Hand-over note, after the visit to the river authority

They want an unmanned surface survey boat that runs planned routes on rivers and lakes and tests the water under way. Sending a crew to every site costs them too many days. Expect about 100 boats a year. It is a premium product: reliability sells it before price does.

**Payload.** Up to 25 kg of analyser in a box. The box goes back to the laboratory after each run. It must come off and go on without tools, and nobody should have to reach for a plug or hose. It holds four reagent bottles, 75 mm across and 165 mm tall, and 3 litres of waste.

**Running.** Top speed is 3 m/s. It must run for two hours on a charge at a draw of 950 W. Their chargers serve 33 V lithium packs, and packs are changed on the bank, by hand.

**Water.** Fresh water, sun, weed and stones. It has to work in 0.2 m of water and in 0.5 m waves, and stay afloat with its hull flooded. It must stop short of an obstacle seen 50 m ahead. The operator ashore needs a live view round the horizon and up at banks and bridges.

**People.** Children wade up to these boats, so no finger may reach a moving blade. Anyone beside the boat must be able to stop the drives by hand without cutting the radio link. Two people carry it, and it gets moored by the stern.

**Size and mass.** It travels in a van: at most 1.85 m long and 0.80 m wide. Ready to launch with the analyser box, they want 46 kg or less.

**Our side.** We form plastics and do light metalwork. We have no composite lay-up, and the router reaches only 1,250 mm.

## Design

**What the river asks**

I expect the boat to weigh about 46 kg without its box. With 25 kg aboard it is 71 kg, or 697 N. Carried at both ends, each end takes about 350 N. For the drives alone the pack must hold 950 W × 2 h = 1,900 Wh. Shallow water sets the hull and the drive, and the 25 kg box sets the layout.

**Floating shallow, with the pumps under water**

| Choice | Alternative, at the brief's limits | Why it loses |
|---|---|---|
| One hull with a broad centre body, two tunnels and side keels | Two slim hulls with a 476 mm well between them | (800 − 2 × 32 − 476) / 2 leaves 130 mm a hull. At 1.85 m and a fullness of 0.7 they float 71 kg at 211 mm, and ground |
| Two waterjets | Open propellers of 100 mm under the bottom | 112 + 100 = 212 mm: they ground too, and are open to hands and weed |
| Steering by difference of thrust | One jet with a swivelling nozzle | It needs an actuator and a linkage in the water, and one clogged intake strands the boat |
| Formed ASA, 3 mm | 2 mm aluminium | 5.4 kg/m² against 3.2, and the tunnels curve |
| Box sunk in a well | Box on the deck | The payload would stand 184 mm higher |

The centre body's flat is 328 mm wide. The tunnels are wide aft, so the stern sinks and, with the loaded box aboard, covers the pumps. I estimate the water at 9 mm over the shafts without the box, and the draught at 112 mm with 25 kg. At 9 mm the barrels' top 21 mm is dry, so priming has to be tested. The battery lies forward, against jets and box.

**From intake to nozzle**

Each impeller is 59.5 mm across in a 60 mm barrel. I expect 9 l/s at 6,000 rpm. Through a 38 mm nozzle that leaves at 8 m/s, so at 3 m/s each jet gives 9 × (8 − 3) = 45 N. With one jet stopped, the other turns the boat with 45 N × 0.1 m = 4.5 N m.

- **Torque:** I estimate 0.65 N m a jet. The motor is rated at 0.8 and peaks at 1.2, so it drives directly, through a jaw coupling.
- **Shaft:** 316, 8 mm. At the flatted 6 mm impeller seat, 1.2 N m on a 5.5 mm core gives 37 MPa.
- **Bearings:** two 608s take the impeller's push, at most 2π × 1.2 N m / 0.052 m of pitch = 145 N at peak torque, and a wetted bush steadies the tail. Two lip seals keep the water out, and weep holes drain a leak before it reaches the bearings.
- **Intake:** six slots of 7 × 84 mm open 3,465 mm², so water enters at 2.6 m/s. Behind the impeller a guard ring splits the stator's ways to under 8 mm.

The nozzles have no reversing buckets. Those would add two actuators in the water, and I estimate that drag slows the boat to about 0.5 m/s in 12 m. In a current that isn't enough, as the water carries the boat on. There the computer turns it upstream and holds it on its jets.

**A box that plugs itself in**

Four pads carry the box, on average 245 / 4 = 61 N each. Their bosses locate it within 0.5 mm. Quarter-turn clamps hold it down, each pressed by a spring. A keyed socket in the box comes down on a plug carrying power, data and sample water. The socket's insert floats 1.5 mm, more than the box can shift.

The well's floor is at 81 mm above the keel, below the loaded waterline, so scuppers would let water in. The well is watertight instead, and a second head of the bilge pump empties it. If it fills to the outside level, about 31 mm, the plug still stands on a 60 mm tower. A wave can fill it higher; a soak test has to show that the air in the socket's bell then keeps the contacts dry.

**Power, stop switch and wiring**

A 33 V, 70 Ah pack holds 2,310 Wh. Drives, electronics and analyser together draw 950 + 47 + 56 = 1,053 W, which takes 2,106 Wh in two hours; 60 Ah would last only 1.9 h. The rest is a reserve for ageing. I stop at 70 Ah, because the pack lies forward and more mass there would lift the jets. The drives draw 950 / 33 = 29 A through a 60 A fuse and a contactor. The deck switch breaks only the contactor's control loop, so radios and computer stay on. It is a red mushroom button, 40 mm across, that latches when pressed; a grey, sunk key wouldn't look like a stop. Controller and power board share a gasketed case with three keyed plugs.

The drives' power cables run aft along the port side of the well. Their signal leads and the radios' antenna leads run to starboard. Power and antenna cables have slack, so that the tray can be drawn out. Motors and speed controllers are cooled by water tapped behind each impeller.

**The camera's two axes**

The camera pans ±175° and tilts from level to straight up under a smoked dome. Geared steppers give 0.03 N m. Even 200 g lying 10 mm off the tilt axis needs only 0.02 N m. The pan axis turns upright in a ball bearing and has mainly friction to overcome.

The seated box stands 37 mm higher than this camera's axis and hides about 100° astern. The radar arch's legs hide about 13° more on each side, out to 78° off astern. So a fixed camera beside the radar looks aft over the box. It sees 160°, which is 80° to each side, and the two views meet about 2 m off the boat's side.

**Pieces at 100 boats a year**

Injection tools for shells this size would not pay. Forming tools will.

| Pieces | Material | Process | What it asks of the shape |
|---|---|---|---|
| Hull, decks, well, battery lid | ASA, for the sun | Thermoformed | Draft; bond lines that absorb wall scatter |
| Box tub and lid | ABS | Thermoformed | Flange faced where it clamps and seals |
| Transom, frames, keelsons, ribs | ASA | Routed from plate | Flat outlines |
| Bow grip | ASA, for the sun | Routed from plate bonded up to 44 mm | Worked from two sides |
| Jet bodies | A356 | Sand cast, milled | 1.2° draft, 2.5 mm stock |
| Impellers, stators, nozzles, housings, mounts | 6061-T6 | Turned, most also milled; anodised | Round seats |
| Shafts, clamps | 316 | Turned, milled | Flats for drive and grip |
| Rail uprights | 316, 3 mm | Laser cut, bent | One bend each |
| Trays, chassis, rack | 5052, 2 mm | Laser cut, bent | Constant section |
| Dock, pads, gimbal | PA12 | Powder printed | No tool |

The router's 1,250 mm splits the deck into two mouldings at the step. It also makes the transom a separate board, as the hull is too long to be routed.

I buy motors, speed controllers, battery, computer, radios, radar, cameras, antennas, pumps, valve, photometer, latches and fender profile. The analyser's pump is rated at 0.3 N m; its tube's drag needs a bench test.

**Closing the hull, and getting back in**

1. Bed the assembled jets on the bottom, then bond the transom behind them.
2. Fit grates, stators, nozzles and uprights from outside.
3. Pour the keel foam; bond in frames, keelsons, tubes and foam blocks.
4. Join decks and well, and bond them over the hull's rim.
5. Lower the pump shelf through the aft hatch.
6. Slide the electronics tray in through the battery opening, then fit battery and lid.

Motors come out through the hatch. The tray comes out forward once the battery and its tray are out. Anodes have their own screws. They are drawn in zinc, which films over in fresh water, and must become magnesium.

**Verdict on each target**

| Target | Verdict |
|---|---|
| 1.85 × 0.80 m | Met: 1,650 × 714 mm, over fenders |
| 46 kg ready | **Missed:** about 54 kg estimated, with the box as drawn at about 8 kg |
| 25 kg payload | Places provided; trim and freeboard to be tested |
| 3 m/s | To be tested: 90 N expected against unknown drag. At twice the hull speed of a 1.5 m waterline, that drag has to be measured by towing; above 90 N the jets need more thrust |
| 2 h at 950 W | To be tested: with electronics and analyser on, 2,310 / (950 + 47 + 56) = 2.2 h on nominal capacity. A pack that has lost more than 9% of it falls short |
| 0.2 m of water, 0.5 m waves | To be tested; draught estimated at 112 mm |
| Weed and stones | To be tested: the grates stop stones over 7 mm, but weed can mat on them; a trial must show whether reversing the jets clears it |
| Afloat when flooded | To be tested: about 19 litres of foam lift 18 kg; what boat and box weigh under water has to be worked out first |
| Stop within 50 m | To be tested in still water; about 0.5 m/s left after 12 m, estimated. **Missed** in a current, which carries the boat on, until a trial shows at what speed the turn upstream fits into 50 m |
| Box and battery changed by hand | Met: four clamps; four latches, a strap and plugs |
| Bottles and waste | Met: 76 mm holes for four bottles, and a 3 litre can |
| View | Met: the dome camera pans round the horizon and tilts up at banks and bridges. What box and arch hide from it ends 78° off astern, and the fixed camera sees 80° to each side |
| Fingers | To be tested with a child's finger probe: openings are under 8 mm wide, and the blades lie at least 40 mm behind them |
| Drive stop | Met: a red latching button, within 0.5 m of either side, stops the drives and leaves the radio on |
| Carrying and mooring | Grip, rails, handles and stern eyes provided; to be load-tested. The box is carried separately, also by two: 23 kg of boat a person, not 36 |
| Price | Not costed |

The weak spots come from my own choices, and stay open:

- Formed ASA and the 70 Ah pack contribute to the 8 kg of excess mass, and the sheet may thin to about half at deep corners; the first formings have to be measured there.
- The 950 W is the drives' share. With about 47 W of electronics and up to 56 W of analyser on top, only 9% of the pack is left as a reserve for ageing. The authority has to say at what capacity it replaces packs; if below 91%, the draw must fall.
- There is no useful thrust astern.
- The well relies on a pump. Trim and freeboard need testing with the well full, too.
- The battery lid is wide and thin, so its seal's squeeze on the crown needs testing.
- ABS ages faster than ASA in the sun. The bow grip carries the boat, so it is ASA, but the box's tub and lid are ABS. Before release they need ASA too, or a cap layer of it.

**Next**

The model that follows settles neither of these, and its release waits for both.

1. Test up to what speed of current the turn upstream fits into 50 m. Faster rivers call for thrust astern, so for reversing buckets.
2. Ask the river authority whether about 54 kg will do, or 71 kg with a full box. If not, I have to work out where 8 kg can be saved.

design.py (build123d, millimetres) builds the pieces and their assembly, and ends with product, the parts list, where each made piece names the folder of its shop programs. Its other words: bodies: what moves as one, the first standing still; joins: how the copies of a body hold; joints: a tree, each at 0 in the pose drawn; after: joints that move first; holds_by: the pair that keeps a setting, or hand, or load; stops: copies that meet at the end of a range; springs: their two ends; cables: drawn only; order: each copy with the way it comes from, and how far; show: about six seconds of the product at work; comes_out: pulls right out; carries: the load of its use; yearly: how many are made in a year; spec: the ratings, loads, sizes and flows of such a product; drives: what moves each axis; tools: tool points with their payload; balances: it walks, flies, swims or balances. Part 1 of 6:

FILE: design.py
"""Uncrewed water-survey boat: M-section hull, two waterjets, dome camera, and an analyser box that drops into a midship well.
x runs aft from the bow grip, y to starboard, z up from the keel."""

import functools
import math

from build123d import *


LENGTH = 1650
WALL, COVER_WALL, PANEL_WALL, GLUE = 3, 3, 2, 0.1
BEAM, SHOULDER_X, SHOULDER_Y, BOW_FULLNESS = 325, 140, 174, 2.5  # the gunwale in plan, half widths
STEP_X, STERN_X = 840, 1606  # the foredeck ends, and the sides run straight, from STEP_X
SKIRT_Z, RIM_Z, GUNWALE_Z, DECK_Z = 196, 213, 226, 270
BAND_Z, BAND_DRAFT, BOND = 190, 1.2, 2  # the hull's upright band, over which the decks' skirts are bonded; the bond line takes up the scatter of a formed wall
NOSE_TIP, NOSE_SWEEP = 52, 25  # the two upright bow faces
HULL_END = STERN_X - 7  # short of the deck's round corners
TRANSOM_T, KNEE_T = 8, 15  # the transom is a board of its own, as the hull is too long for the router; with its knees it laps the shell by 23
TRANSOM_X = HULL_END - TRANSOM_T
# The centre body is full forward, to carry the battery, and the tunnels are wide aft, to sink the jets: the water stands 9 over their shafts without the box; with it, it fills the barrels and stands 10 over the nozzles
HULL_LINES = [  # x; flat of the centre body; tunnel roof from, to, height; side keel from, to, height
    (40, 14, 44, 68, 160, 80, 106, 122, 6, 150), (200, 62, 112, 136, 138, 158, 182, 107, 9, 140), (350, 134, 168, 194, 114, 210, 234, 90, 12, 132),
    (490, 164, 184, 228, 88, 242, 266, 58, 8, 128), (630, 164, 180, 249, 72, 262, 287, 21, 5, 128), (780, 164, 178, 261, 70, 275, 301, 3, 4, 128),
    (1000, 164, 178, 262, 70, 276, 302, 3, 4, 128), (1300, 164, 178, 262, 70, 276, 302, 8, 4, 128), (1660, 164, 178, 262, 76, 276, 302, 13, 4, 128)]
ROOF_Z = HULL_LINES[-2][4]  # of the tunnels under the well
HULL_RADII, STEM_R, BOW_R = (14, 14, 14, 14, 14, 40, 0, 0), 30, 11  # at the corners of a section, from the middle out; between the bow's faces; round them
STEM = [(52, 186), (135, 32), (205, -2)]  # x, z
SIDE_LINES = [(40, 0.36, 280), (221, 0.34, 334), (350, 0.31, 342), (570, 0.26, 344), (715, 0.21, 346), (840, 0.136, 349), (870, 0.12, 349)]  # x; lean of the foredeck's side; its top
BEVEL_LEAN = 0.65  # of the bevel between side and top
TOP_LINES = [  # x; crown height, half width; its foot y, z; fall of the shoulder
    (40, 292.6, 24, 40, 291.1, 0.02), (218, 346, 78, 94, 344.5, 0.02), (238, 352, 87, 106, 349.8, 0.04), (310, 368, 118, 146, 363, 0.11), (440, 385, 143, 178, 377, 0.13),
    (571, 392, 158, 198, 384, 0.1), (870, 392, 158, 198, 384, 0.1)]
HOOD_RADII, EDGE_R = (0, 15, 15, 11, 30, 30), 8  # at the corners of a section, from the skirt up; at the decks' other edges
LID_X0, LID_X1 = TOP_LINES[1][0], TOP_LINES[-2][0]
CROWN_Z, CROWN_FOOT_Y, CROWN_FOOT_Z, SHOULDER_FALL = TOP_LINES[-1][1], *TOP_LINES[-1][3:]
NOSE_FACET = [(127, 0, 319), (221, 175, 337), (SHOULDER_X, SHOULDER_Y, GUNWALE_Z)]
NOSE_PAD, NOSE_PAD_Z, NOSE_PAD_Y, NOSE_PAD_RAMP = 4, 288, 130, 26
BACK_DRAFT, BACK_BEVEL, BACK_R = 1.5, [(839, 349), (806, 385)], 12
LID_Z, LID_WALL, LID_GAP, DRAFT, TOOL_R = 317, 2, 0.6, 1, 3
SEAT_BOND, SEAT_LIP, SEAT_BEAD, SEAL_T = 20, (14, 10), 1.1, 3  # the lip across and at the sides; the lid squeezes its seal to 2.1
RIB_T, RIB_DEPTH, RIB_IN, DECK_BEAM_IN = 5, (45, 60), 22, 12  # a rib inside each end of the lid and a beam under its seat keep the seal squeezed on the crown
PANEL_X0, PANEL_NOSE_Y, PANEL_X1 = 186, 66, 796
DECK_EDGE_Y, DECK_END_X, TONGUE_X, TONGUE_Y, BUTT_X = 319, 1581, 818, 306, 831  # the deck is two mouldings that meet at the step
WELL_X, WELL_L, WELL_W, WELL_FLOOR_Z, WELL_CORNER, WELL_R, WELL_RIM_R = 1085, 481, 476, 81, (32, 52), 8, 6
WELL_FLANGE, WELL_REVEAL = (525, 564), 3  # the well is a moulding of its own, bonded under the deck, whose opening stands back from its walls
WELL_DRAIN_AT, WELL_DRAIN = (-205, -100), (24, 3, 2)  # flange across and high, width of its slots; the well is watertight, and the bilge pump draws off rain and spray
HATCH_X, HATCH_L, HATCH_W, HATCH_R, HATCH_RIM = 1471, 163, 432, 10, 11
HATCH_BOSS, HATCH_BOSS_H, HATCH_BOSS_SLOPE = (110, 326), 10, 35
HATCH_OPENING, HATCH_RIM_W, HATCH_RING_W, HATCH_RING_T, HATCH_THREAD = (117, 386), 15, 12, 8, (5, 6.2)
GASKET_T, GASKET_GAP = 3, 2  # closed-cell foam under hatch and dome, squeezed by a third

# ---- Analyser box, about the middle of its bottom
BOX_SEATED_Z, BOX_LIFT = 86, 621
BOX_PLAY, TUB_H, BOX_H = 4, 186, 371
FLANGE_Y, GRIP_L, GRIP_RUN, GRIP_H, NOTCH_W, NOTCH_R, NOTCH_PLAY = 281, 164, 14, 36, 32, 3.5, 0.5
BOX_SEAL, BOX_SEAL_T, BOX_SEAL_W, BOX_LAP = 2.2, 3, 5, 5  # the seal as squeezed, free, and its width; the lid stands BOX_LAP outside the tub
LOCK_X, LOCK_Z, LOCK_HEAD, LOCK_BODY, LOCK_SPINDLE, LOCK_TURN = 150, 172, (18, 1.8), (14, 12), (10, 8), 90  # four quarter-turn locks lie under the flanges; spindle: across, and over its flats
HOOK_R, HOOK_DRAW, HOOK_SWEEP, HOOK_W, HOOK_T, HOOK_PEG = 22, 3, 40, 6, 2, 8  # each hook's spiral draws a peg of the lid down to HOOK_R from the lock
BOX_VENT_AT, BOX_VENT_THREAD, BOX_VENT_HEAD = (55, 30), (12, 10), (17, 6)  # the box breathes through a membrane under its starboard grip: ahead of the middle and over the locks; M12 x 1.5
BOX_FRONT_BEVEL, BOX_RIDGE_X, BOX_BACK_H, BOX_TOP_Y, BOX_SIDE_H, BOX_SIDE_BACK_H = 31, 77, 306, 186, 285, 238

# ---- Fender and deck fittings
FENDER_W, FENDER_Z0, FENDER_Z1, FENDER_R, FENDER_WALL = 32, 183, 227, 12, 4
GRIP_Y, GRIP_HOLE, GRIP_HOLE_R, GRIP_HOLE_X, GRIP_JOINT_X = 72, (24, 124), 10, 34, 150
GRIP_SLOT, GRIP_SLOT_END, GRIP_PILOT = 5.4, 73, (3.3, 28)
PLATE_T, BEND_R = 3, 3
BOW_POST_Y, BOW_EYE, BOW_EYE_R, BOW_EYE_D, BOW_RAIL = 126, (53, 303), 11, 12, (54, 282)
BOW_POST_FRONT, BOW_POST_BACK, BOW_FOOT_Z, BOW_FOOT_W, BOW_BOLT_Z, BOW_BOLT_OUT = 39, 68, (118, 178), 32, (144, 166), 21
BOW_BED = (20, 56, 0.8)  # the sealant under each foot takes up the scatter of the hull's formed wall
STERN_POST_Y, STERN_EYE, STERN_EYE_R, STERN_EYE_D, STERN_RAIL = 221, (1634, 302), 16, 18, (1631, 279)
STERN_FOOT_Z, STERN_FOOT_W, STERN_BOLT_Z, STERN_BOLT_IN = (116, 180), 34, (130, 166), 21
RAIL_D, RAIL_THREAD = 18, 14
HANDLE_Y, HANDLE_Z, HANDLE_D, HANDLE_KNEE_X, HANDLE_SLOPE, HANDLE_R = 296, 340, 10, 966, 55, 20
HANDLE_SUNK, HANDLE_THREAD, HANDLE_PAD = 16, 13, (56, 22, 22)
HANDLE_BACKING = (36, 5, 7, 3)  # side, thickness, from the hole to two edges, bevel that clears the foredeck's corner
CLAMP_PITCH, CLAMP_Y, CLAMP_HEAD, CLAMP_PAD = 324, 263, (28, 14, 10), (52, 14, 2)
CLAMP_BOSS_H, DETENT, DETENT_RAMP = 4, 1.2, 30  # a boss on each pad locates the box in its flange's notch; turned across, the clamp drops into the boss's groove and onto the flange
CLAMP_BORE, CLAMP_SOCKET, CLAMP_SPIGOT, CLAMP_THREAD = (10.5, 8.5), (20, 8), (10, 7.6), (11, 12.5)  # each clamp turns on a screw that goes from above into a blind socket
SHOULDER, SHOULDER_HEAD, SHOULDER_THREAD, SHOULDER_NECK = (6, 12), (10, 4.5), (5, 9.5), (3.86, 2.4)  # ISO 7379
ARCH_X, ARCH_TOP_W, ARCH_FOOT_W, ARCH_Z, ARCH_TOP_Y, ARCH_FOOT_Y, ARCH_TOE = 729, 30, 63, 510, 176, 221, 28
ARCH_TOE_R, ARCH_BREAK = 2, 0.3  # the corners of its feet are round, and its cut edges are brushed off before the powder coat
RADAR, RADAR_SCREW_PITCH = (20, 100, 70), 70
AFT_CAMERA, AFT_CAMERA_Y, AFT_CAMERA_LENS, AFT_CAMERA_SCREW_PITCH = (20, 44, 32), 85, (20, 8), 28  # beside the radar; its lens stands aft of it, and sees 80 degrees to each side
LIGHT_X, LIGHT_Y, LIGHT, LIGHT_SCREW_PITCH = 671, 231, (60, 40, 40), 42
SWITCH_AT, SWITCH, SWITCH_L, SWITCH_HOLE, SWITCH_HEAD = (667, -131), (30, 3, 19), 30, 19.2, (40, 12, 22)  # bezel across and high, thread; the head: across, from, to, which is below the camera's axis
PUCK_X, PUCK = 155, (43, 14)
ANTENNA_X, ANTENNA_Y, ANTENNA_HOLE, ANTENNA_Z = 1485, 263, 16, (306, 389, 880)
ANTENNA_FLANGE, ANTENNA_HEX = (52, 1), (28, 5)
ANTENNA_BACKING, BOW_BACKING = 80, (22, 56, 5)  # they spread a knock or a lift over the shell
VENT_Y, VENT_Z, VENT_D, VENT_THREAD = 124, 180, 56, 20
LATCH_X, LATCH_PIN, LATCH_OPEN, RIVET_D, RIVET_PITCH = (291, 519), (-44, 5), 25, 3, 26
KEEPER_RIVET_Y, LATCH_RIVET_Y, KEEPER_T, LATCH_T, RIVET_GRIPS = 13, -40, 2, 1.5, (4.2, 4.7)

# ---- Camera
CAMERA_X, CAMERA_Z, DOME_R, DOME_WALL, DOME_FLANGE_R = 684, 420, 74, 2.5, 82
COLLAR_R, COLLAR_H, COLLAR_RIM, COLLAR_COVE, CAMERA_HOLE, CAMERA_SCREW_R = 106, 14, 3, 60, 128, 87
DOME_GASKET_R, COLLAR_PILOT = 93, (2.3, 8.5)

# ---- Waterjets (z aft along the shaft from the transom's inside, y up)
JET_Y, JET_Z = 100, 48
BARREL_D, BARREL_L, DUCT_D, DUCT_WALL, DUCT_KNEE, DUCT_SLOPE, DUCT_R = 60, 42, 57, 6, -71, 37, 95
BASE_L, BASE_W, BASE_T, WEB_W, CAST_STOCK = 206, 104, 10, 24, 2.5
CASING_D, CASING_T, CASING_BOLT_R, PILOT_D, PILOT_L = 88, 15, 38.5, 66, 4
BLIND = {3: (6, 7), 4: (6, 7.5), 5: (9.5, 11.5)}  # thread and drill depths: no screw's hole leads from the water into the hull
NOSE_Z, PEDESTAL_D, PEDESTAL_T, BOSS_D, PASSAGE_D = -176, 72, 10, 38, 12
LEDGE, LEDGE_X, MOUNT_LUG, MOUNT_BOLT = (16, 24), 21, (8, 22), (29, 13)  # height, length; x, z. The motor mount's two lugs lie on ledges beside the boss, and their screws look up at the hatch
TAP_Z, TAP_Y, TAP_BOSS_D = -16, 46, 14
GRATE, GRATE_Z, GRATE_R, GRATE_PLAY, GRATE_SCREW_PITCH = (66, 136), -123, 12, 0.5, (44, 116)
GRATE_SLOTS, GRATE_SLOT, GRATE_PITCH, GRATE_SLOT_Z = 6, (7, 84), 10, -129
INTAKE_SCREW_X, INTAKE_SCREW_Z, INTAKE_BEVEL, INTAKE_DIP = 47, (-190, -115, -40), 35, 7
SLEEVE_D, SLEEVE_HEAD, SLEEVE_PLAY = 9, 12, 0.5  # each intake screw bears on a sleeve that stands on the casting; the skin lies unstressed in sealant under its sunk head
BED_GROOVE, BED_RING = (8, 1.5), (152, 77, 17.5)  # for the sealant: width, depth; length, width and corner radius of its middle line
SHAFT_D, SHAFT_FRONT, SHAFT_TAIL, SEAT_D, SEAT_FLAT, JOURNAL_D, JOURNAL_Z = 8, NOSE_Z - 32, 1, 6, 2.5, 4, -8
HUB_Z, HUB_D, STUB_D, STUB_L, BLADES, BLADE_PITCH, BLADE_H, BLADE_T, BLADE_LAND, TIP_GAP = -44, 22, 18, 7, 3, 52, 13, 2.4, 0.5, 0.25
HUB_L = BLADE_H + 2 * STUB_L
VANES, VANE_T, VANE_R, GUARD_D, STATOR_BORE, STATOR_T = 7, 2, 2.6, 40, 56, 8
STATOR_SPIGOT, STATOR_NOSE_Z, TAIL_L, TAIL_D, BUSH_SEAT = BARREL_D - 0.05, -6, 20, 6, (5.5, 8)
NOZZLE_D, NOZZLE_WALL, NOZZLE_THROAT, NOZZLE_FLANGE_T = 38, 2.5, 6, 6
ANODE, ANODE_X, ANODE_PITCH = (12, 40, 15), 37.5, 22  # on the inboard side of each nozzle's flange, with two screws of its own
BEARING, SEAL = (8, 22, 7), (8, 16, 7)  # 608; bore, outside, width
HOUSING_SPIGOT, HOUSING_FLANGE, HOUSING_BODY, BEARING_Z = (26, 18), (44, 4), (30, 20), -2  # diameter, length; z from the body's nose
SEAL_SHOULDER, CLIP_ROOM, BORE_CLIP, SHAFT_CLIP = 13, (17, 3), (23, 1, 1.1), (7.6, 0.8, 0.9)  # DIN 472 and 471: groove, ring, groove's width
ORING, ORING_GROOVE, ORING_Z = (22, 2), (22.8, 2.65), 9
WEEP_Z, WEEP_D, WEEP_SLOT, WEEP_ANGLE = 2.5, 2.5, (5, 2), -65  # what passes the seals drips out ahead of them, and never reaches the bearings
MOUNT_D, MOUNT_L, MOUNT_BORE, MOUNT_FLANGE_T, MOUNT_WALL, MOUNT_WINDOW = 48, 62, 38.5, 8, 5, (11, 32, 5.2)  # the windows pass a key, but no finger
MOTOR, MOTOR_JACKET, MOTOR_PILOT, MOTOR_SHAFT, MOTOR_BOLT_R, MOTOR_BARB = (42, 74), (50, 44), (16, 2), (5, 20), 15, (7, -9)
COUPLING_D, COUPLING_HUB, FLAT = 25, 10, 0.5
SHELF, SHELF_LIP, SHELF_SCREW_PITCH, BEARER_Y, SHEET_T = (110, 360), 12, 70, 168, 2  # it lies under the hatch, and lifts out through it
ESC, ESC_Y, ESC_SCREW_PITCH, ESC_BARB_X, ESC_PLUG_H = (70, 40, 28), 122, 84, 26, 5
ESC_PLUGS = {"plus": (4, -11), "minus": (15, -11), "pulse": (10, 11)}
PHASE_PLUG, PHASE_PLUG_X, PHASE_SOCKET_DEPTH, PHASE_PITCH = (9, 24, 20), -12, 6, 7  # a motor's three tails end in one keyed plug, on top of its speed controller
OUTLET_Y, OUTLET_Z, OUTLET_D, DRAIN_Z, DRAIN_D, DRAIN_PLUG_D, FITTING_L, BARB_L = (-74, 74, -46, 46), 150, 8, 18, 16, 12, 14, 14

# ---- Frames, battery and electronics
FRAME_T, FRAME_X, FLOOR_X, LIMBER_D, LIMBER_Y, MOTOR_ARCH = 5, (262, 827, 1333), 1170, 20, 40, (276, 100, 20)
FLOOR_BOND = 3  # the bond line under the well's floor, which stays thicker than the rest of its sheet
FRAME_WINDOW, FRAME_WINDOW_Z, KEELSON_H, KEEL_FOAM_Y = (420, 80, 20), 198, 60, 205
KNEE_Y, KNEE_H, KNEE_BAND = (154, 220), 185, 16
STRINGER, STRINGER_WALL, STRINGER_R, STRINGER_Y, STRINGER_Z = 20, 2, 4, 70, 130
RIVET_NUT, RIVET_NUT_HEAD, RIVET_NUT_THREAD = (6, 8.7), (9, 1), 4.5  # M4, as set
BATTERY_X, BATTERY, BATTERY_FOOT, TRAY_SIDE, BATTERY_SCREW_PITCH, STRAP = 416, (220, 190, 175), 4, 28, 160, (25, 1.5)
FUSE_LEDGE, FUSE_X = (40, 70), 50  # width and height of the battery tray's port flange, on which the fuse lies under the lid
TRAY_X, TRAY, TRAY_LIP, BUFFER, BUFFER_X = 676, (288, 340), 24, (15, 15), -131  # two screws under the lid hold the tray; without them it draws forward and lifts out
TRAY_PIN, TRAY_PIN_COLLAR, TRAY_PIN_THREAD, TRAY_PIN_Y, TRAY_PIN_Z, TRAY_GROMMET = (8, 18), (12, 5), (7.5, 9), 120, 14, (12, 17)  # its aft edge rides on two pins in grommets of the mid frame: hole, flange
FOAM_WELL, FOAM_WELL_AT, FOAM_AFT, FOAM_AFT_AT = (480, 60, 120), (274, 140), (220, 100, 115), (252, 143)  # sizes; y, z of the middle
FOAM_BOW, FOAM_BOW_AT = (245, 90, 70), (157, 170)
CABLE_HOLE, CABLE_Y, CABLE_Z, DOCK_WAY, HOSE_WAY, PHASE_Z = 50, 268, 222, (40, 32), (45, 40, 16), 56  # the ways: (y,) height, diameter
INLET_X, INLET_D, INLET_HEAD, INLET_H, INLET_ROOM, STRAINER = 1490, 40, 45, 14, (21, 5), (36, 2)  # M40 x 1.5 under a sunk head
INLET_PITCH, INLET_BACKING, INLET_NUT = 1.5, (60, 3), (46, 5)
STRAINER_SLOTS, STRAINER_SLOT, STRAINER_PITCH, STRAINER_SCREW_Y = 6, 1.5, 3, 13.5  # 130 mm2 open: the pump draws through them at 0.07 m/s
COMPUTER, COMPUTER_AT, SOCKET_Z, SOCKET_DEPTH = (130, 100, 45), (-10, 112), 26, 6
SOCKETS = dict(zip(("supply", "controller", "camera", "aft camera", "video radio", "data radio", "satellite"), range(-42, 43, 14)))  # y on the computer's front
RADIO, RADIO_AT, RADIO_PLUG_H = (60, 84, 22), [(105, 124), (105, 34)], 9
RADIO_PLUGS = {"antenna": (15, 25), "supply": (-10, -25), "data": (-10, 0)}
CONTACTOR, CONTACTOR_AT, FUSE, BUSBAR, BUSBAR_AT = (44, 44, 50), (112, -130), (66, 28, 22), (50, 24, 16), (107, -60)
CONTACTOR_STUDS, FUSE_STUDS, BUSBAR_STUDS, STUD_H = 22, 44, 28, 10
PRECHARGER, PRECHARGER_AT, PRECHARGER_LEADS = (50, 24, 20), (107, -90), {"control": -15, "coil": -5, "battery": 5, "load": 15}  # x on its top
BOARD_T, STANDOFF_H, BOARD_HOLE_IN = 1.6, 10, 5
CONTROL_BOARD, CONTROL_AT, PLUG_IN = (110, 100), (-6, -12), 4.5
CASE, CASE_AT, CASE_WALL, CASE_LEDGE, CASE_R, CASE_LID_T = (160, 220, 52), (-13, -56), 3, 14, 6, 1.5  # the watertight case of both boards; the tray is its floor
CASE_BOSS, CASE_GASKET_W = 9, 4.5
CASE_SOCKETS, CASE_SOCKET_Z = {"tray": -125, "deck": -25, "hull": 15}, 30  # y; each harness has one plug, keyed differently, and they face the lid's opening
CASE_SOCKET_D, CASE_SOCKET_L, CASE_SOCKET_FLANGE, CASE_SOCKET_NOSE, CASE_PLUG = 20, 12, (26, 3), (18, 10), (24, 30, 32)  # the plug: across, long, high to its cable's end
FORE_PLUGS = {"supply": -36, "port light": -28, "switch": -20, "radar": -10, "pan": 3, "tilt": 17, "starboard light": 28, "computer": 36.5}  # y along the controller's two ends
AFT_PLUGS = {"coil": -31, "bilge pump": -23.5, "sample pump": -16, "dock": -7.5, "battery": 2, "fore probe": 11.5, "aft probe": 21, "port jet": 29.5, "starboard jet": 37}
POWER_BOARD, POWER_AT, POWER_INLET, OUTLET_X = (110, 80), (-6, -110), (48, 20), -49
HEAT_BLOCK, HEAT_BLOCK_X = (50, 64, 6), 2  # under the power board's converters; a soft filler closes the gap, and their heat goes into the tray
POWER_OUTLETS = {"dock": -24, "computer": -12, "data radio": -2, "video radio": 8, "controller": 24}
WATER_UNIT_PITCH, UNIT_FOOT, UNIT_SCREW_PITCH = 60, (90, 30, 3), 78  # sample pump, filter and bilge pump, side by side on the shelf
PROBE, PROBES_AT, STRUM, STRUM_AT = (24, 30, 14), [(1372, 35), (295, 35)], (36, 12, 2), (1552, 22)

# ---- Dock: the plug stands on a tower, above any water in the well, and the socket lies in a bell that comes down over it
DOCK_AT, DOCK_D, DOCK_FLANGE, DOCK_L, DOCK_NOSE, DOCK_FLAT, DOCK_FLOAT = (-190, 100), 22, (40, 3), 20, (20, 16), 2, 1.5
DOCK_SCREW_R, DOCK_PILOT, DOCK_PORTS = 15.5, (2.3, 12), {"supply": (0, -6), "presence": (6, -3), "signal": (-6, 0), "sample": (2, 5)}
TOWER, TOWER_FOOT, TOWER_HOLE, PEG_D, PEG_Y = (41, 60), (70, 3), 30, 6, 31
BELL_D, BELL_HOLE, BELL_ROOF, BELL_CLEAR, SOCKET_D, SOCKET_FLANGE, SOCKET_SCREW_R = 56, 50, 14, 5.5, 30, 50, 21

# ---- Gimbal, about the dome's centre
GIMBAL_FLOOR, GIMBAL_R, GIMBAL_WALL, GIMBAL_EAR_T = -79, 67, 2.5, 6
PAN_BEARING, PAN_BEARING_Z, TABLE_Z, TABLE_T, WIRE_R, WIRE_HOLE = (15, 24, 5), -71, -63, 4, 43, 12  # 6802
SHROUD_R, SHROUD_WALL, SHROUD_SLOT_Z, CHEEK_Y, CHEEK_T, CHEEK_R, CHEEK_SCREW_X, HEAD_R, HEAD_Y = 57, 2, -22, 22, 6, 24, 16, 53, 20.7
LENS_D, MODULE, MODULE_X, STUB_AXLE_D, MODULE_SCREW_PITCH = 24, (60, 28, 32), -5, 9.7, 44
TILT_BUSH_SIZE, MODULE_SOCKET = (16, 18, 7, 24, 1), (10, 3, 4)  # the camera's flat plug passes the holes for the wires and the hollow trunnion
PRINT_PLAY, PAN_RANGE, TILT_RANGE, OVERRUN, TILT_PEG, TILT_PEG_R, SHROUD_BOSS = 0.3, 175, 90, 1, 4, 17, (7, 11)  # each axis counts its steps from a stop just past its range
STEPPER_CAN, STEPPER_OFFSET, STEPPER_LEAD, STEPPER_PITCH, STEPPER_EAR_T, STEPPER_SHAFT = (28, 19), 8, 25, 35, 0.8, (5, 10, 3, 6)  # shaft: diameter, length, across and length of the flats

# ---- Analyser, about the middle of the box's bottom
POST, POST_PITCH, CHASSIS, CHASSIS_X, PANEL_H = (20, 14), (300, 360), (360, 390), 25, 130
BOTTLE, BOTTLE_PITCH, RACK_X, RACK, RACK_FOOT = (75, 165), (90, 95), 100, (190, 294, 70), 20
WASTE_CAN, WASTE_CAP, WASTE_CAP_X = (160, 80, 270), (50, 18), -45
PUMP_AT, VALVE_AT, PANEL_WAY, PANEL_SCREW_PITCH, PANEL_HOLE = (-100, 100), (10, 100), (100, 105, 30), 48, 44  # y, z on the front panel
HEATER_AT, HEATER, CELL_AT, CELL = (-45, 20), (50, 70, 50), (-45, -120), (30, 60, 24)
ANALYSER_BOARD, ANALYSER_AT = (80, 70), (-85, 125)
ANALYSER_PLUGS = {"dock": (-23, -30), "pump": (-11, -30), "valve": (0.5, -30), "heater": (12, -30), "photometer": (23.5, -30), "waste": (-24, -19)}
LUG_W, LUG_T, LUG_FORK, LUG_DROP, LUG_PLAY = 48, 4, 24, 10, 1


# ---------------------------------------------------------------- lines and places
HERE, UP, DOWN = Location(), (0, 0, 1), (0, 0, -1)
SIDES = (-1, 1)  # port, starboard
ON = (Align.CENTER, Align.CENTER, Align.MIN)
UNDER = (Align.CENTER, Align.CENTER, Align.MAX)
CLEAR = {2.9: 3.2, 3: 3.4, 4: 4.5, 4.2: 4.5, 5: 5.5, 6: 6.6}  # clearance holes
PITCHES = {3: 0.5, 4: 0.7, 5: 0.8, 6: 1}
SUNK = 2.24  # head of an ISO 10642 screw, in diameters


def tan(degrees):
    return math.tan(math.radians(degrees))


LEAN = tan(BAND_DRAFT)


def spot(at, way=UP, across=None):
    """A place whose z points along way."""
    return Plane(origin=at, x_dir=across, z_dir=way).location


def flipped(place, depth=0):
    """The place depth below this one, facing the other way: where a screw's nut sits."""
    return place * Location((0, 0, -depth), (180, 0, 0))


def round_about(radius, count, start=45):
    return [(radius * math.cos(a), radius * math.sin(a)) for a in (math.radians(start + 360 * k / count) for k in range(count))]


def corners(length, width):
    return [(i * length / 2, j * width / 2) for i in SIDES for j in SIDES]


def fair(rows, x):
    """The row at x, on curves that pass through the given rows and never overshoot them."""
    rates = [[(v - u) / (b[0] - a[0]) for u, v in zip(a, b)] for a, b in zip(rows, rows[1:])]
    slopes = [rates[0], *([2 * p * q / (p + q) if p * q > 0 else 0 for p, q in zip(a, b)] for a, b in zip(rates, rates[1:])), rates[-1]]
    k = min(max(sum(row[0] <= x for row in rows) - 1, 0), len(rows) - 2)
    h = rows[k + 1][0] - rows[k][0]
    t = (x - rows[k][0]) / h
    return [(1 + 2 * t) * (1 - t) ** 2 * a + t * (1 - t) ** 2 * h * p + t * t * (3 - 2 * t) * b + t * t * (t - 1) * h * q
            for a, b, p, q in zip(rows[k], rows[k + 1], slopes[k], slopes[k + 1])][1:]


def steps(a, b, count):
    return [a + (b - a) * k / count for k in range(count + 1)]


def gunwale(x, inset=0):
    """Half width of the decks' skirt at x, or of a line that runs inset inside it."""
    run = max(STEP_X - x, 0) / (STEP_X - SHOULDER_X)
    slope = (BEAM - SHOULDER_Y) * BOW_FULLNESS * run ** (BOW_FULLNESS - 1) / (STEP_X - SHOULDER_X)
    return BEAM - (BEAM - SHOULDER_Y) * run**BOW_FULLNESS - inset * math.hypot(1, slope)


BAND_IN = WALL + BOND - (GUNWALE_Z - RIM_Z) * LEAN  # of the hull's rim, from the gunwale


def hull_section(x):
    flat, roof0, roof1, roof_z, keel0, keel1, keel_z, knuckle, knuckle_z = fair(HULL_LINES, x)
    band = gunwale(x, BAND_IN)
    return [(flat, 0), (roof0, roof_z), (roof1, roof_z), (keel0, keel_z), (keel1, keel_z), (band - knuckle, knuckle_z), (band - (RIM_Z - BAND_Z) * LEAN, BAND_Z), (band + 50 * LEAN, RIM_Z + 50)]


def hood_section(x):
    (lean, top), (crown_z, crown_y, foot_y, foot_z, fall) = fair(SIDE_LINES, x), fair(TOP_LINES, x)
    edge = gunwale(x) - lean * (top - GUNWALE_Z)
    rise = (foot_z - fall * (edge - foot_y) - top) / (1 - fall * BEVEL_LEAN)
    return [(gunwale(x) + 70 * LEAN, GUNWALE_Z - 70), (gunwale(x), GUNWALE_Z), (edge, top), (edge - rise * BEVEL_LEAN, top + rise), (foot_y, foot_z), (crown_y, crown_z)]


def inside(section, x, inset):
    """The half section at x of the surface that lies inset inside the one that section() describes."""
    here, ahead, behind = section(x), section(x - 0.5), section(x + 0.5)
    ring = [(-here[0][0], here[0][1]), *here, (-here[-1][0], here[-1][1])]
    normals = [Vector(b[1] - a[1], a[0] - b[0]).normalized() for a, b in zip(ring, ring[1:])]
    points = []
    for p, a, b, m, n in zip(here, ahead, behind, normals, normals[1:]):
        u, v = (inset * math.hypot(1, way.dot(Vector(b) - Vector(a))) for way in (m, n))
        turn = m.X * n.Y - m.Y * n.X
        points.append((p[0] - (u * n.Y - v * m.Y) / turn, p[1] - (v * m.X - u * n.X) / turn))
    return points


def whole(half):
    return [*half, *((-y, z) for y, z in reversed(half))]


def station(section, x, radii, inset=0):
    """The section at x as a wire with round corners."""
    points, arcs = [Vector(x, y, z) for y, z in whole(inside(section, x, inset))], []
    for before, corner, after, radius in zip(points[-1:] + points, points, points[1:] + points[:1], radii + radii[::-1]):
        u, v = (before - corner).normalized(), (after - corner).normalized()
        half, r = math.radians(u.get_angle(v)) / 2, radius and radius + math.copysign(1, u.cross(v).X) * inset
        arcs.append((corner + u * r / math.tan(half), corner + (u + v).normalized() * (r / math.sin(half) - r), corner + v * r / math.tan(half)))
    return Wire([edge for arc, following in zip(arcs, arcs[1:] + arcs[:1]) for edge in [Edge.make_three_point_arc(*arc) for _ in range(arc[0] != arc[2])] + [Edge.make_line(arc[2], following[0])]])


def creases(solid, least=20):
    """The edges at which a solid's faces turn by more than least degrees."""
    sides = {}
    for face in solid.faces():
        for edge in face.edges():
            sides.setdefault(edge, []).append(face)
    return [edge for edge, faces in sides.items() if len(faces) == 2 and faces[0].normal_at(edge @ 0.5).get_angle(faces[1].normal_at(edge @ 0.5)) > least]


def rounded(solid, radius, where=lambda middle: True):
    return solid.solid().fillet(radius, [edge for edge in creases(solid) if where(edge @ 0.5)])


def facet(a, b, c):
    """The plane through three points that run anticlockwise as seen from outside."""
    return Plane(origin=a, z_dir=(Vector(b) - Vector(a)).cross(Vector(c) - Vector(a)))


def slope_facet(a, b):
    """The plane across the boat through two points (x, z); outside is to the left of a to b as seen from port."""
    return Plane(origin=(a[0], 0, a[1]), z_dir=(a[1] - b[1], 0, b[0] - a[0]))


def both(plane):
    o, n = plane.origin, plane.z_dir
    return [plane, Plane(origin=(o.X, -o.Y, o.Z), z_dir=(n.X, -n.Y, n.Z))]


def hewn(solid, planes, inset=0):
    """What is left of a solid behind all the planes."""
    for plane in planes:
        solid = solid.split(plane.offset(-inset), Keep.BOTTOM)
    return solid


def block(x0, x1, y0, y1, z0, z1):
    return Solid.make_box(x1 - x0, y1 - y0, z1 - z0, Plane((x0, y0, z0)))


def drills(places, d, depth):
    """Holes that start 1 above each place and go depth below it."""
    return [place * Pos(0, 0, -depth) * Solid.make_cylinder(d / 2, depth + 1) for place in places]


def blind_threads(places, d, depth, drilled):
    return [thread.fuse(core) for thread, core in zip(drills(places, d, depth), drills(places, d - PITCHES[d], drilled))]


def sunk_holes(places, d, head, depth):
    return [hole.fuse(place * Pos(0, 0, -head / 2) * Solid.make_cone(0, head / 2 + 0.5, head / 2 + 0.5)) for place, hole in zip(places, drills(places, d, depth))]


BOW_FACE = Plane(origin=(NOSE_TIP, 0, 0), x_dir=(tan(NOSE_SWEEP), 1, 0), z_dir=(-1, tan(NOSE_SWEEP), 0))  # starboard, at the skirt
UPRIGHT_BOW_FACE = BOW_FACE.offset(-BAND_IN - 0.03)
HULL_TILT, DECK_TILT = (Pos(NOSE_TIP, 0, z) * Rot(0, way * BAND_DRAFT, 0) * Pos(-NOSE_TIP, 0, -z) for z, way in ((RIM_Z, -1), (GUNWALE_Z, 1)))  # the bow faces' draft
HULL_BOW_FACE, DECK_BOW_FACE = Plane(HULL_TILT * UPRIGHT_BOW_FACE.location), Plane(DECK_TILT * BOW_FACE.location)
BACK_FACE = Plane(origin=(STEP_X + 1, 0, DECK_Z), z_dir=(1, 0, tan(BACK_DRAFT)))
PANEL_Z = CROWN_Z + GLUE + PANEL_WALL


def on_shoulder(x, y, above=0):
    return spot((x, y, CROWN_FOOT_Z - SHOULDER_FALL * (abs(y) - CROWN_FOOT_Y)), (0, math.copysign(SHOULDER_FALL, y), 1), (1, 0, 0)) * Pos(0, 0, above)


def on_nose(x):
    z, rise = fair(TOP_LINES, x)[0], fair(TOP_LINES, x + 0.5)[0] - fair(TOP_LINES, x - 0.5)[0]
    return spot((x, 0, z), (-rise, 0, 1), (1, 0, rise))


def side_point(x, z):
    return Vector(x, gunwale(x) - fair(SIDE_LINES, x)[0] * (z - GUNWALE_Z), z)


def on_side(x, z, side):
    """A place on the foredeck's side: z outward, y up the wall."""
    here = side_point(x, z)
    normal = (side_point(x, z + 1) - here).cross(side_point(x + 0.5, z) - side_point(x - 0.5, z))
    normal = Vector(normal.X, side * normal.Y, normal.Z)
    return spot((x, side * here.Y, z), normal, Vector(UP).cross(normal))


def on_bow(plane, out, z, side):
    """A place on a bow face, out from the stem along it."""
    at = plane.origin + plane.x_dir * out
    return spot((at.X, side * at.Y, z), (plane.z_dir.X, side * plane.z_dir.Y, 0))


def on_transom(y, z, way=1):
    return spot((TRANSOM_X + TRANSOM_T * (way > 0), y, z), (way, 0, 0), (0, way, 0))


LATCHES = [on_side(x, LID_Z, side) for side in SIDES for x in LATCH_X]
KEEPER_RIVETS = [latch * Pos(i * RIVET_PITCH / 2, KEEPER_RIVET_Y, KEEPER_T) for latch in LATCHES for i in SIDES]
LATCH_RIVETS = [latch * Pos(i * RIVET_PITCH / 2, LATCH_RIVET_Y, LATCH_T) for latch in LATCHES for i in SIDES]
LIGHTS = [on_shoulder(LIGHT_X, side * LIGHT_Y) for side in SIDES]
ARCH_BOLTS = [on_shoulder(ARCH_X + x, side * (ARCH_FOOT_Y + ARCH_TOE - 9), PLATE_T) for side in SIDES for x in (12, ARCH_FOOT_W - 12)]
RADAR_AT = Pos(ARCH_X + ARCH_TOP_W / 2, 0, ARCH_Z)
AFT_CAMERA_AT = RADAR_AT * Pos(0, AFT_CAMERA_Y)
AFT_CAMERA_SCREWS = [AFT_CAMERA_AT * Pos(0, side * AFT_CAMERA_SCREW_PITCH / 2) for side in SIDES]
RADAR_GROMMET, AFT_CAMERA_GROMMET = (on_shoulder(ARCH_X + ARCH_TOP_W / 2, side * (CROWN_FOOT_Y + 9)) for side in SIDES)
CAMERA = Pos(CAMERA_X, 0, CAMERA_Z)
CAMERA_SCREWS = [(CAMERA_X + x, y) for x, y in round_about(CAMERA_SCREW_R, 4)]
CLAMPS = [(WELL_X + x, y) for x, y in corners(CLAMP_PITCH, 2 * CLAMP_Y)]
ANTENNAS = [Pos(ANTENNA_X, side * ANTENNA_Y, DECK_Z) for side in SIDES]
HATCH_SCREWS = [*((i * (HATCH_L / 2 - HATCH_RIM), y) for i in SIDES for y in steps(HATCH_RIM - HATCH_W / 2, HATCH_W / 2 - HATCH_RIM, 5)), *((0, j * (HATCH_W / 2 - HATCH_RIM)) for j in SIDES)]
HANDLE_WAY = Vector(1, 0, -tan(HANDLE_SLOPE)).normalized()
HANDLE_FOOT = Vector(HANDLE_KNEE_X + (HANDLE_Z - DECK_Z) / tan(HANDLE_SLOPE), 0, DECK_Z)
HANDLE_HEAD = Vector(BACK_FACE.origin.X - (HANDLE_Z - DECK_Z - HANDLE_D / 2) * tan(BACK_DRAFT), 0, HANDLE_Z)
HANDLE_SLOT = (HANDLE_FOOT.X + WALL / 2 / tan(HANDLE_SLOPE), 17, HANDLE_D + 0.6)  # middle, length, width
BOW_POST_OUT = (BOW_POST_Y + PLATE_T / 2 - UPRIGHT_BOW_FACE.origin.Y) / UPRIGHT_BOW_FACE.x_dir.Y
BOW_BOLTS = [HULL_TILT * on_bow(UPRIGHT_BOW_FACE, BOW_POST_OUT + BOW_BOLT_OUT - PLATE_T, z, side) for side in SIDES for z in BOW_BOLT_Z]
GRIP_SCREWS = [flipped(HULL_TILT * on_bow(UPRIGHT_BOW_FACE, out, (SKIRT_Z + RIM_Z) / 2, side), WALL) for side in SIDES for out in (90, 158)]
STERN_BOLTS = [on_transom(side * (STERN_POST_Y - STERN_BOLT_IN), z) for side in SIDES for z in STERN_BOLT_Z]
BOX = Pos(WELL_X, 0, BOX_SEATED_Z + BOX_LIFT)
JETS = [spot((TRANSOM_X, side * JET_Y, JET_Z), (1, 0, 0), (0, 1, 0)) for side in SIDES]
BASE_Y = WALL + GLUE - JET_Z  # the bed lies on a film of sealant
INTAKE_SCREWS = [jet * spot((i * INTAKE_SCREW_X, -JET_Z, z), (0, -1, 0)) for jet in JETS for i in SIDES for z in INTAKE_SCREW_Z]
INLET = flipped(Pos(INLET_X, 0, 0))
LOCK = spot((0, WELL_W / 2 - BOX_PLAY + (LOCK_Z - TUB_H) * tan(DRAFT), LOCK_Z), (0, 1, -tan(DRAFT)), (-1, 0, 0))  # on the tub's side: z outward, y up the wall
LUGS = [Rot(0, 0, turn) * Pos(i * LOCK_X, 0) for turn in (0, 180) for i in SIDES]
LOCKS = [lug * LOCK for lug in LUGS]
BOX_VENT = LOCK * Pos(*BOX_VENT_AT)
HANDLE_HOLES = [spot(HANDLE_HEAD + (-WALL - 0.2, side * HANDLE_Y, 0), (-1, 0, 0)) for side in SIDES]
HANDLE_SCREWS = [hole * Pos(0, 0, HANDLE_BACKING[1]) for hole in HANDLE_HOLES]
FOREDECK_HOLES = [(LATCH_RIVETS, RIVET_D + 0.2), (ARCH_BOLTS, CLEAR[4]), ([light * Pos(i * LIGHT_SCREW_PITCH / 2, 0) for light in LIGHTS for i in SIDES], CLEAR[4]),
                  (LIGHTS, 8), ([RADAR_GROMMET, AFT_CAMERA_GROMMET], 8), ([on_nose(PUCK_X)], 12.2), ([flipped(hole, WALL + 0.5) for hole in HANDLE_HOLES], CLEAR[5]),
                  ([flipped(screw, 2 * WALL + BOND) for screw in GRIP_SCREWS], CLEAR[4.2])]
NOSES = [jet * Pos(0, 0, NOSE_Z) for jet in JETS]
MOTORS = [nose * Pos(0, 0, -MOUNT_L) for nose in NOSES]
STATORS = [motor * Rot(0, 0, side * 90) for motor, side in zip(MOTORS, SIDES)]  # the jackets' tails look inboard, and pass under the well
CASING_BOLTS, MOTOR_BOLTS = (round_about(r, 4) for r in (CASING_BOLT_R, MOTOR_BOLT_R))
MOUNT_BOLTS = [spot((i * MOUNT_BOLT[0], 0, MOUNT_BOLT[1]), (0, 1, 0)) for i in SIDES]  # on the ledges, from the nose
PHASE_TAILS, PHASE_TAIL_L = round_about(12, 3, 90), 8
NOZZLE_Z = TRANSOM_T + STATOR_T
NOZZLES = [jet * Pos(0, 0, NOZZLE_Z) * Rot(0, 0, turn) for jet, turn in zip(JETS, (0, 180))]
ANODE_HOLES = [Pos(0, side * ANODE_PITCH / 2) for side in SIDES]
ANODE_SEAT = Pos(ANODE_X, 0, NOZZLE_FLANGE_T)
CLIP_Z = (BEARING_Z, BEARING_Z - 2 * BEARING[2])  # the two faces of the bearing pair
TAP = spot((0, TAP_Y, TAP_Z), (0, 1, 0))
GRATE_SCREWS = [spot((x, BASE_Y - PLATE_T, GRATE_Z + z), (0, -1, 0)) for x, z in corners(*GRATE_SCREW_PITCH)]
OUTLETS = [on_transom(y, OUTLET_Z) for y in OUTLET_Y]  # two for cooling water, one for the sample's bypass, one for the bilge pump
VENTS = [on_transom(side * VENT_Y, VENT_Z) for side in SIDES]
DRAIN = on_transom(0, DRAIN_Z)
FLOOR_Z = WALL + GLUE
STRINGER_TOP = STRINGER_Z + STRINGER / 2 + RIVET_NUT_HEAD[1]
SHELF_TOP = Pos(HATCH_X, 0, STRINGER_TOP + SHEET_T)
ESCS = [SHELF_TOP * Pos(0, side * ESC_Y) for side in SIDES]
ESC_SCREWS = [esc * Pos(i * ESC_SCREW_PITCH / 2, 0) for esc in ESCS for i in SIDES]
WATER_UNITS = [SHELF_TOP * Pos(0, k * WATER_UNIT_PITCH) for k in (-1, 0, 1)]
UNIT_SCREWS = [unit * Pos(i * UNIT_SCREW_PITCH / 2, 0) for unit in WATER_UNITS for i in SIDES]
SHELF_FEET = corners(SHELF_SCREW_PITCH, 2 * BEARER_Y)
BATTERY_TRAY = Pos(BATTERY_X, 0, STRINGER_TOP)
FUSE_AT = Pos(FUSE_X, -(BATTERY[1] + 1 + FUSE_LEDGE[0]) / 2 - SHEET_T, FUSE_LEDGE[1] + SHEET_T)  # on the battery tray
FUSE_PLACE = BATTERY_TRAY * Pos(0, 0, SHEET_T) * FUSE_AT
BATTERY_SCREWS, BUFFERS = corners(BATTERY_SCREW_PITCH, 2 * STRINGER_Y), [(BUFFER_X, side * STRINGER_Y) for side in SIDES]
TRAY_TOP = Pos(TRAY_X, 0, STRINGER_TOP + BUFFER[1] + SHEET_T)
TRAY_PINS = [spot((TRAY[0] / 2, side * TRAY_PIN_Y, TRAY_PIN_Z), (1, 0, 0)) for side in SIDES]
TRAY_GROMMETS = [spot((FRAME_X[1], *tuple((TRAY_TOP * pin).position)[1:]), (-1, 0, 0)) for pin in TRAY_PINS]
CASE_PLACE = TRAY_TOP * Pos(*CASE_AT)
CASE_SCREWS = [(i * (CASE[0] - CASE_BOSS) / 2, j * (CASE[1] - 4 * CASE_R) / 2) for i in SIDES for j in SIDES] + [(i * (CASE[0] - CASE_BOSS) / 2, 0) for i in SIDES] + [(0, j * (CASE[1] - CASE_BOSS) / 2) for j in SIDES]
CASE_PORTS = {name: spot((-CASE[0] / 2, y - CASE_AT[1], CASE_SOCKET_Z), (-1, 0, 0), (0, -1, 0)) for name, y in CASE_SOCKETS.items()}  # z outward, y up
DOCK = Pos(WELL_X + DOCK_AT[0], DOCK_AT[1], WELL_FLOOR_Z)
BELL = Pos(*DOCK_AT)  # in the box
PLUG_PLACE = DOCK * Pos(0, 0, TOWER[1])
BELL_H = WELL_FLOOR_Z + TOWER[1] + DOCK_FLANGE[1] + BELL_CLEAR + BELL_ROOF - BOX_SEATED_Z  # the plug may stand 2.5 higher before it bottoms
SOCKET_PLACE = BOX * BELL * Pos(0, 0, BELL_H)
PLUG_SCREWS, SOCKET_SCREWS = round_about(DOCK_SCREW_R, 4), round_about(SOCKET_SCREW_R, 4)
WELL_DRAIN_PLACE = Pos(WELL_X + WELL_DRAIN_AT[0], WELL_DRAIN_AT[1], WELL_FLOOR_Z)
STRAINER_SCREWS = [INLET * Pos(0, side * STRAINER_SCREW_Y) for side in SIDES]
PAN_MOTOR, TILT_MOTOR = Pos(0, 0, GIMBAL_FLOOR), spot((0, -CHEEK_Y - CHEEK_T, 0), (0, 1, 0), (-1, 0, 0))
STEPPER_EARS = [flipped(Pos(i * STEPPER_PITCH / 2, -STEPPER_OFFSET), STEPPER_EAR_T) for i in SIDES]
CHEEK_SCREWS = [flipped(Pos(i * CHEEK_SCREW_X, CHEEK_Y + CHEEK_T / 2, TABLE_Z)) for i in SIDES]
SHROUD_SCREWS = [flipped(Pos(x, y, TABLE_Z)) for x, y in round_about(SHROUD_R - 5, 2, 135)]
MODULE_SCREWS = [spot((MODULE_X + i * MODULE_SCREW_PITCH / 2, HEAD_Y, 0), (0, 1, 0)) for i in SIDES]
POSTS = [(CHASSIS_X + x, y) for x, y in corners(*POST_PITCH)]
CHASSIS_TOP = Pos(0, 0, COVER_WALL + GLUE + POST[1] + SHEET_T)
PANEL_UNITS = [spot((CHASSIS_X - CHASSIS[0] / 2, y, z), (-1, 0, 0), (0, -1, 0)) for y, z in (PUMP_AT, VALVE_AT)]
PANEL_GROMMET = spot((CHASSIS_X - CHASSIS[0] / 2, *PANEL_WAY[:2]), (-1, 0, 0))
PANEL_SCREWS = [flipped(unit * Pos(x, y), SHEET_T) for unit in PANEL_UNITS for x, y in corners(PANEL_SCREW_PITCH, PANEL_SCREW_PITCH)]
BOTTLES = [(RACK_X + i * BOTTLE_PITCH[0] / 2, j * BOTTLE_PITCH[1]) for i in SIDES for j in (0, 1)]
WASTE_AT = (RACK_X, -BOTTLE_PITCH[1])
RACK_SCREWS = [(RACK_X + x, y) for x, y in corners(RACK[0] - 80, RACK[1] + RACK_FOOT)]


def feet(size, at=(0, 0)):
    """The tapped holes in the bottom of a bought unit: four in a large one, else two."""
    length, width = size[:2]
    holes = corners(length - 20, width - 20) if min(length, width) > 80 else [(i * (length / 2 - 8), 0) if length >= width else (0, i * (width / 2 - 8)) for i in SIDES]
    return [(at[0] + x, at[1] + y) for x, y in holes]


def board_holes(size, at=(0, 0)):
    return [(at[0] + x, at[1] + y) for x, y in corners(size[0] - 2 * BOARD_HOLE_IN, size[1] - 2 * BOARD_HOLE_IN)]

TRAY_FEET = [*feet(COMPUTER, COMPUTER_AT), *feet(RADIO, RADIO_AT[0]), *feet(RADIO, RADIO_AT[1]), *feet(CONTACTOR, CONTACTOR_AT), *feet(BUSBAR, BUSBAR_AT), *feet(PRECHARGER, PRECHARGER_AT)]
TRAY_STANDOFFS = [*board_holes(CONTROL_BOARD, CONTROL_AT), *board_holes(POWER_BOARD, POWER_AT)]
CASE_NUTS = [(CASE_AT[0] + x, CASE_AT[1] + y) for x, y in CASE_SCREWS]
CHASSIS_FEET = [*feet(HEATER, HEATER_AT), *feet(CELL, CELL_AT)]
CHASSIS_STANDOFFS = board_holes(ANALYSER_BOARD, ANALYSER_AT)
CLINCH_HOLE, STANDOFF_D = 5.4, 4.2


# ---------------------------------------------------------------- hull and decks
@functools.cache
def hull_body(inset):
    """The hull as a solid that runs on past its rim and its stern."""
    lines = Solid.make_loft([station(hull_section, x, HULL_RADII, inset) for x in steps(HULL_LINES[0][0], HULL_LINES[-1][0], 27)])
    bow = hewn(block(0, 2 * LENGTH, -400, 400, -60, 300), [*both(HULL_BOW_FACE), *(slope_facet(b, a) for a, b in zip(STEM, STEM[1:]))], inset)
    bow = rounded(bow, STEM_R - inset, lambda p: -59 < p.Z < 299 and abs(p.Y) < 399)
    return rounded(lines & bow, BOW_R - inset, lambda p: p.X < FRAME_X[0] and p.Z < RIM_Z + 45)


def intake_plug():
    """The two bevelled intake openings. On the forming tool they are plugs, which leave them open when the bottom is trimmed."""
    grown = GRATE_PLAY - INTAKE_DIP / tan(INTAKE_BEVEL)
    with BuildPart() as plug:
        for side in SIDES:
            for z, more in ((-INTAKE_DIP, 0), (WALL + 1, (INTAKE_DIP + WALL + 1) / tan(INTAKE_BEVEL))):
                with BuildSketch(Plane((TRANSOM_X + GRATE_Z, side * JET_Y, z))):
                    RectangleRounded(GRATE[1] + 2 * (grown + more), GRATE[0] + 2 * (grown + more), GRATE_R + grown + more)
            loft(ruled=True)
    return plug.part


SLEEVE_HOLE = (SLEEVE_D + SLEEVE_PLAY, SLEEVE_HEAD + SLEEVE_PLAY)
INLET_HOLE = (INLET_D + 0.5, INLET_HEAD)
HULL_HOLES = [(BOW_BOLTS, CLEAR[5]), (GRIP_SCREWS, CLEAR[4.2])]
CLAMP_HOLE, WELL_FLANGE_Z = CLAMP_SPIGOT[0] + 0.2, DECK_Z - WALL - GLUE
WELL_HOLES = [([DOCK], TOWER_HOLE), ([DOCK * Pos(0, PEG_Y)], PEG_D + 0.4), ([WELL_DRAIN_PLACE], OUTLET_D + 0.2), ([Pos(x, y, WELL_FLANGE_Z) for x, y in CLAMPS], CLAMP_HOLE)]
TUB_HOLES = [(LOCKS, LOCK_BODY[0] + 0.25), ([BOX_VENT], BOX_VENT_THREAD[0] + 0.2), ([flipped(BELL)], BELL_HOLE), ([flipped(BELL * Pos(0, PEG_Y))], PEG_D + 0.4)]


def make_hull():
    with BuildPart() as hull:
        add(hull_body(0))
        add(block(0, HULL_END, -BEAM, BEAM, -1, RIM_Z), mode=Mode.INTERSECT)
        add(hull_body(WALL), mode=Mode.SUBTRACT)
        add(intake_plug(), mode=Mode.SUBTRACT)
        add(sunk_holes(INTAKE_SCREWS, *SLEEVE_HOLE, WALL + 2) + sunk_holes([INLET], *INLET_HOLE, WALL + 2), mode=Mode.SUBTRACT)
        add([hole for places, d in HULL_HOLES for hole in drills(places, d, WALL + 2)], mode=Mode.SUBTRACT)
    return hull.part


@functools.cache
def hood(inset):
    """Foredeck and battery lid as one solid, open to both ends and running on below the skirt."""
    return Solid.make_loft([station(hood_section, x, HOOD_RADII, inset) for x in steps(TOP_LINES[0][0], TOP_LINES[-1][0], 25)])


@functools.cache
def faceted_hood(inset):
    return hewn(hood(inset), both(facet(*NOSE_FACET)), inset)


def nose_pad(inset):
    """The raised band across the nose, with a ramp above it and at each end."""
    slant = facet(*NOSE_FACET)
    level = Vector(UP).cross(slant.z_dir).normalized() * -1
    rising = level.cross(slant.z_dir)
    corner = slant.origin + rising * ((NOSE_PAD_Z - slant.origin.Z) / rising.Z)
    corner += level * ((NOSE_PAD_Y - corner.Y) / level.Y)
    ramps = [Plane(origin=corner, z_dir=slant.z_dir + way * tan(NOSE_PAD_RAMP)) for way in (rising, (level * 3 - rising).normalized())]
    return hewn(block(30, 200, -160, 160, GUNWALE_Z - 60, NOSE_PAD_Z + 10), [*both(slant.offset(NOSE_PAD)), *both(ramps[0]), *both(ramps[1]), *both(DECK_BOW_FACE)], inset)


@functools.cache
def foredeck_body(inset):
    """The foredeck as a solid that runs on below its rim."""
    back = hewn(block(0, 2 * STEP_X, -400, 400, 100, 420), [BACK_FACE, slope_facet(*BACK_BEVEL[::-1])], inset)
    back = rounded(back, BACK_R - inset, lambda p: p.X > LID_X1 and 101 < p.Z < 419 and abs(p.Y) < 399)
    body = rounded(hood(inset) & back, EDGE_R - inset, lambda p: p.X > CAMERA_X and p.Z > GUNWALE_Z - 60)
    return hewn(body, [*both(facet(*NOSE_FACET)), *both(DECK_BOW_FACE)], inset).fuse(nose_pad(inset))


def lid_room(ends, sides):
    """What lies over the lid's seam, or over a line that runs ends and sides inside it."""
    return block(LID_X0 + ends, LID_X1 - ends, -BEAM - 20, BEAM + 20, LID_Z + sides, CROWN_Z + 20)


def camera_holes():
    holes = [((CAMERA_X, 0), CAMERA_HOLE), (SWITCH_AT, SWITCH_HOLE), *((screw, CLEAR[2.9]) for screw in CAMERA_SCREWS)]
    return [hole for at, d in holes for hole in drills([Pos(*at, PANEL_Z) * Rot(0, 0, 30)], d, 10)]


def make_foredeck():
    with BuildPart() as deck:
        add(foredeck_body(0))
        add(block(0, STEP_X + 10, -BEAM - 5, BEAM + 5, SKIRT_Z, 400), mode=Mode.INTERSECT)
        add([lid_room(0, 0), block(BUTT_X, STEP_X + 20, -BEAM - 5, BEAM + 5, 0, DECK_Z)], mode=Mode.SUBTRACT)  # its back wall stands on the aft deck's tongue
        add(foredeck_body(WALL), mode=Mode.SUBTRACT)
        add(camera_holes() + [hole for places, d in FOREDECK_HOLES for hole in drills(places, d, 2 * WALL + 1)], mode=Mode.SUBTRACT)
    return deck.part


def make_battery_lid():
    with BuildPart() as lid:
        add(faceted_hood(0) & lid_room(LID_GAP, LID_GAP))
        add(faceted_hood(LID_WALL), mode=Mode.SUBTRACT)
        add(drills(KEEPER_RIVETS, RIVET_D + 0.2, 7), mode=Mode.SUBTRACT)
    return lid.part


def seat_band(outer, inner, reach, lip):
    """What lies between two insets of the hood, and between two lines that run round the lid's seam."""
    with BuildPart() as band:
        add(faceted_hood(outer) & lid_room(*reach))
        add([lid_room(*lip), faceted_hood(inner)], mode=Mode.SUBTRACT)
    return band.part


SEAT_IN = WALL + SEAT_BEAD


def make_seat_bead():  # a rigid bond of 33,000 mm2 round the opening; the seal's 530 N stress it to 0.016 MPa
    return seat_band(WALL, SEAT_IN, (1 - SEAT_BOND, 1 - SEAT_BOND), (-1, -1))


def make_lid_seat():
    return seat_band(SEAT_IN, SEAT_IN + LID_WALL, (-SEAT_BOND, -SEAT_BOND), SEAT_LIP)


def make_lid_seal():
    return seat_band(SEAT_IN - SEAL_T, SEAT_IN, (4, 1), (SEAT_LIP[0] - 1, SEAT_LIP[1] - 1))


RIBS = [on_nose(LID_X0 + RIB_IN), on_nose(LID_X1 - RIB_IN - RIB_T)]
DECK_BEAM = on_nose(LID_X1 - DECK_BEAM_IN)


def rib(place, inset, depth, foot_z):
    """A board that stands square to the crown, under the surface that lies inset inside the hood. It ends at the height foot_z, and is depth deep in the middle."""
    shell, ends = place.inverse() * faceted_hood(inset + 2 * GLUE), (place.position.Z - foot_z) / Plane(place).z_dir.Z
    faces = [Pos(-x, 0) * section(shell, Plane.YZ.offset(x)) for x in (0, RIB_T)]
    plan = min(faces, key=lambda face: face.area)
    half = plan.bounding_box().max.Y
    with BuildPart() as board:
        extrude(plan, amount=RIB_T, dir=(1, 0, 0))
        with BuildSketch(Plane.YZ) as belly:
            Polygon(*whole([(0.4 * half, -depth), (0.75 * half, -ends), (BEAM, -ends), (BEAM, 10)]), align=None)
            fillet([v for v in belly.vertices() if abs(v.X) < half], 20)
        extrude(amount=RIB_T, mode=Mode.INTERSECT)
    return board.part


def make_fore_lid_rib():
    return rib(RIBS[0], LID_WALL, RIB_DEPTH[0], LID_Z + SEAT_LIP[1] + 3)


def make_aft_lid_rib():
    return rib(RIBS[1], LID_WALL, RIB_DEPTH[1], LID_Z + SEAT_LIP[1] + 12)


def make_deck_beam():
    return rib(DECK_BEAM, SEAT_IN + LID_WALL, RIB_DEPTH[1], LID_Z + SEAT_LIP[1] + 12)
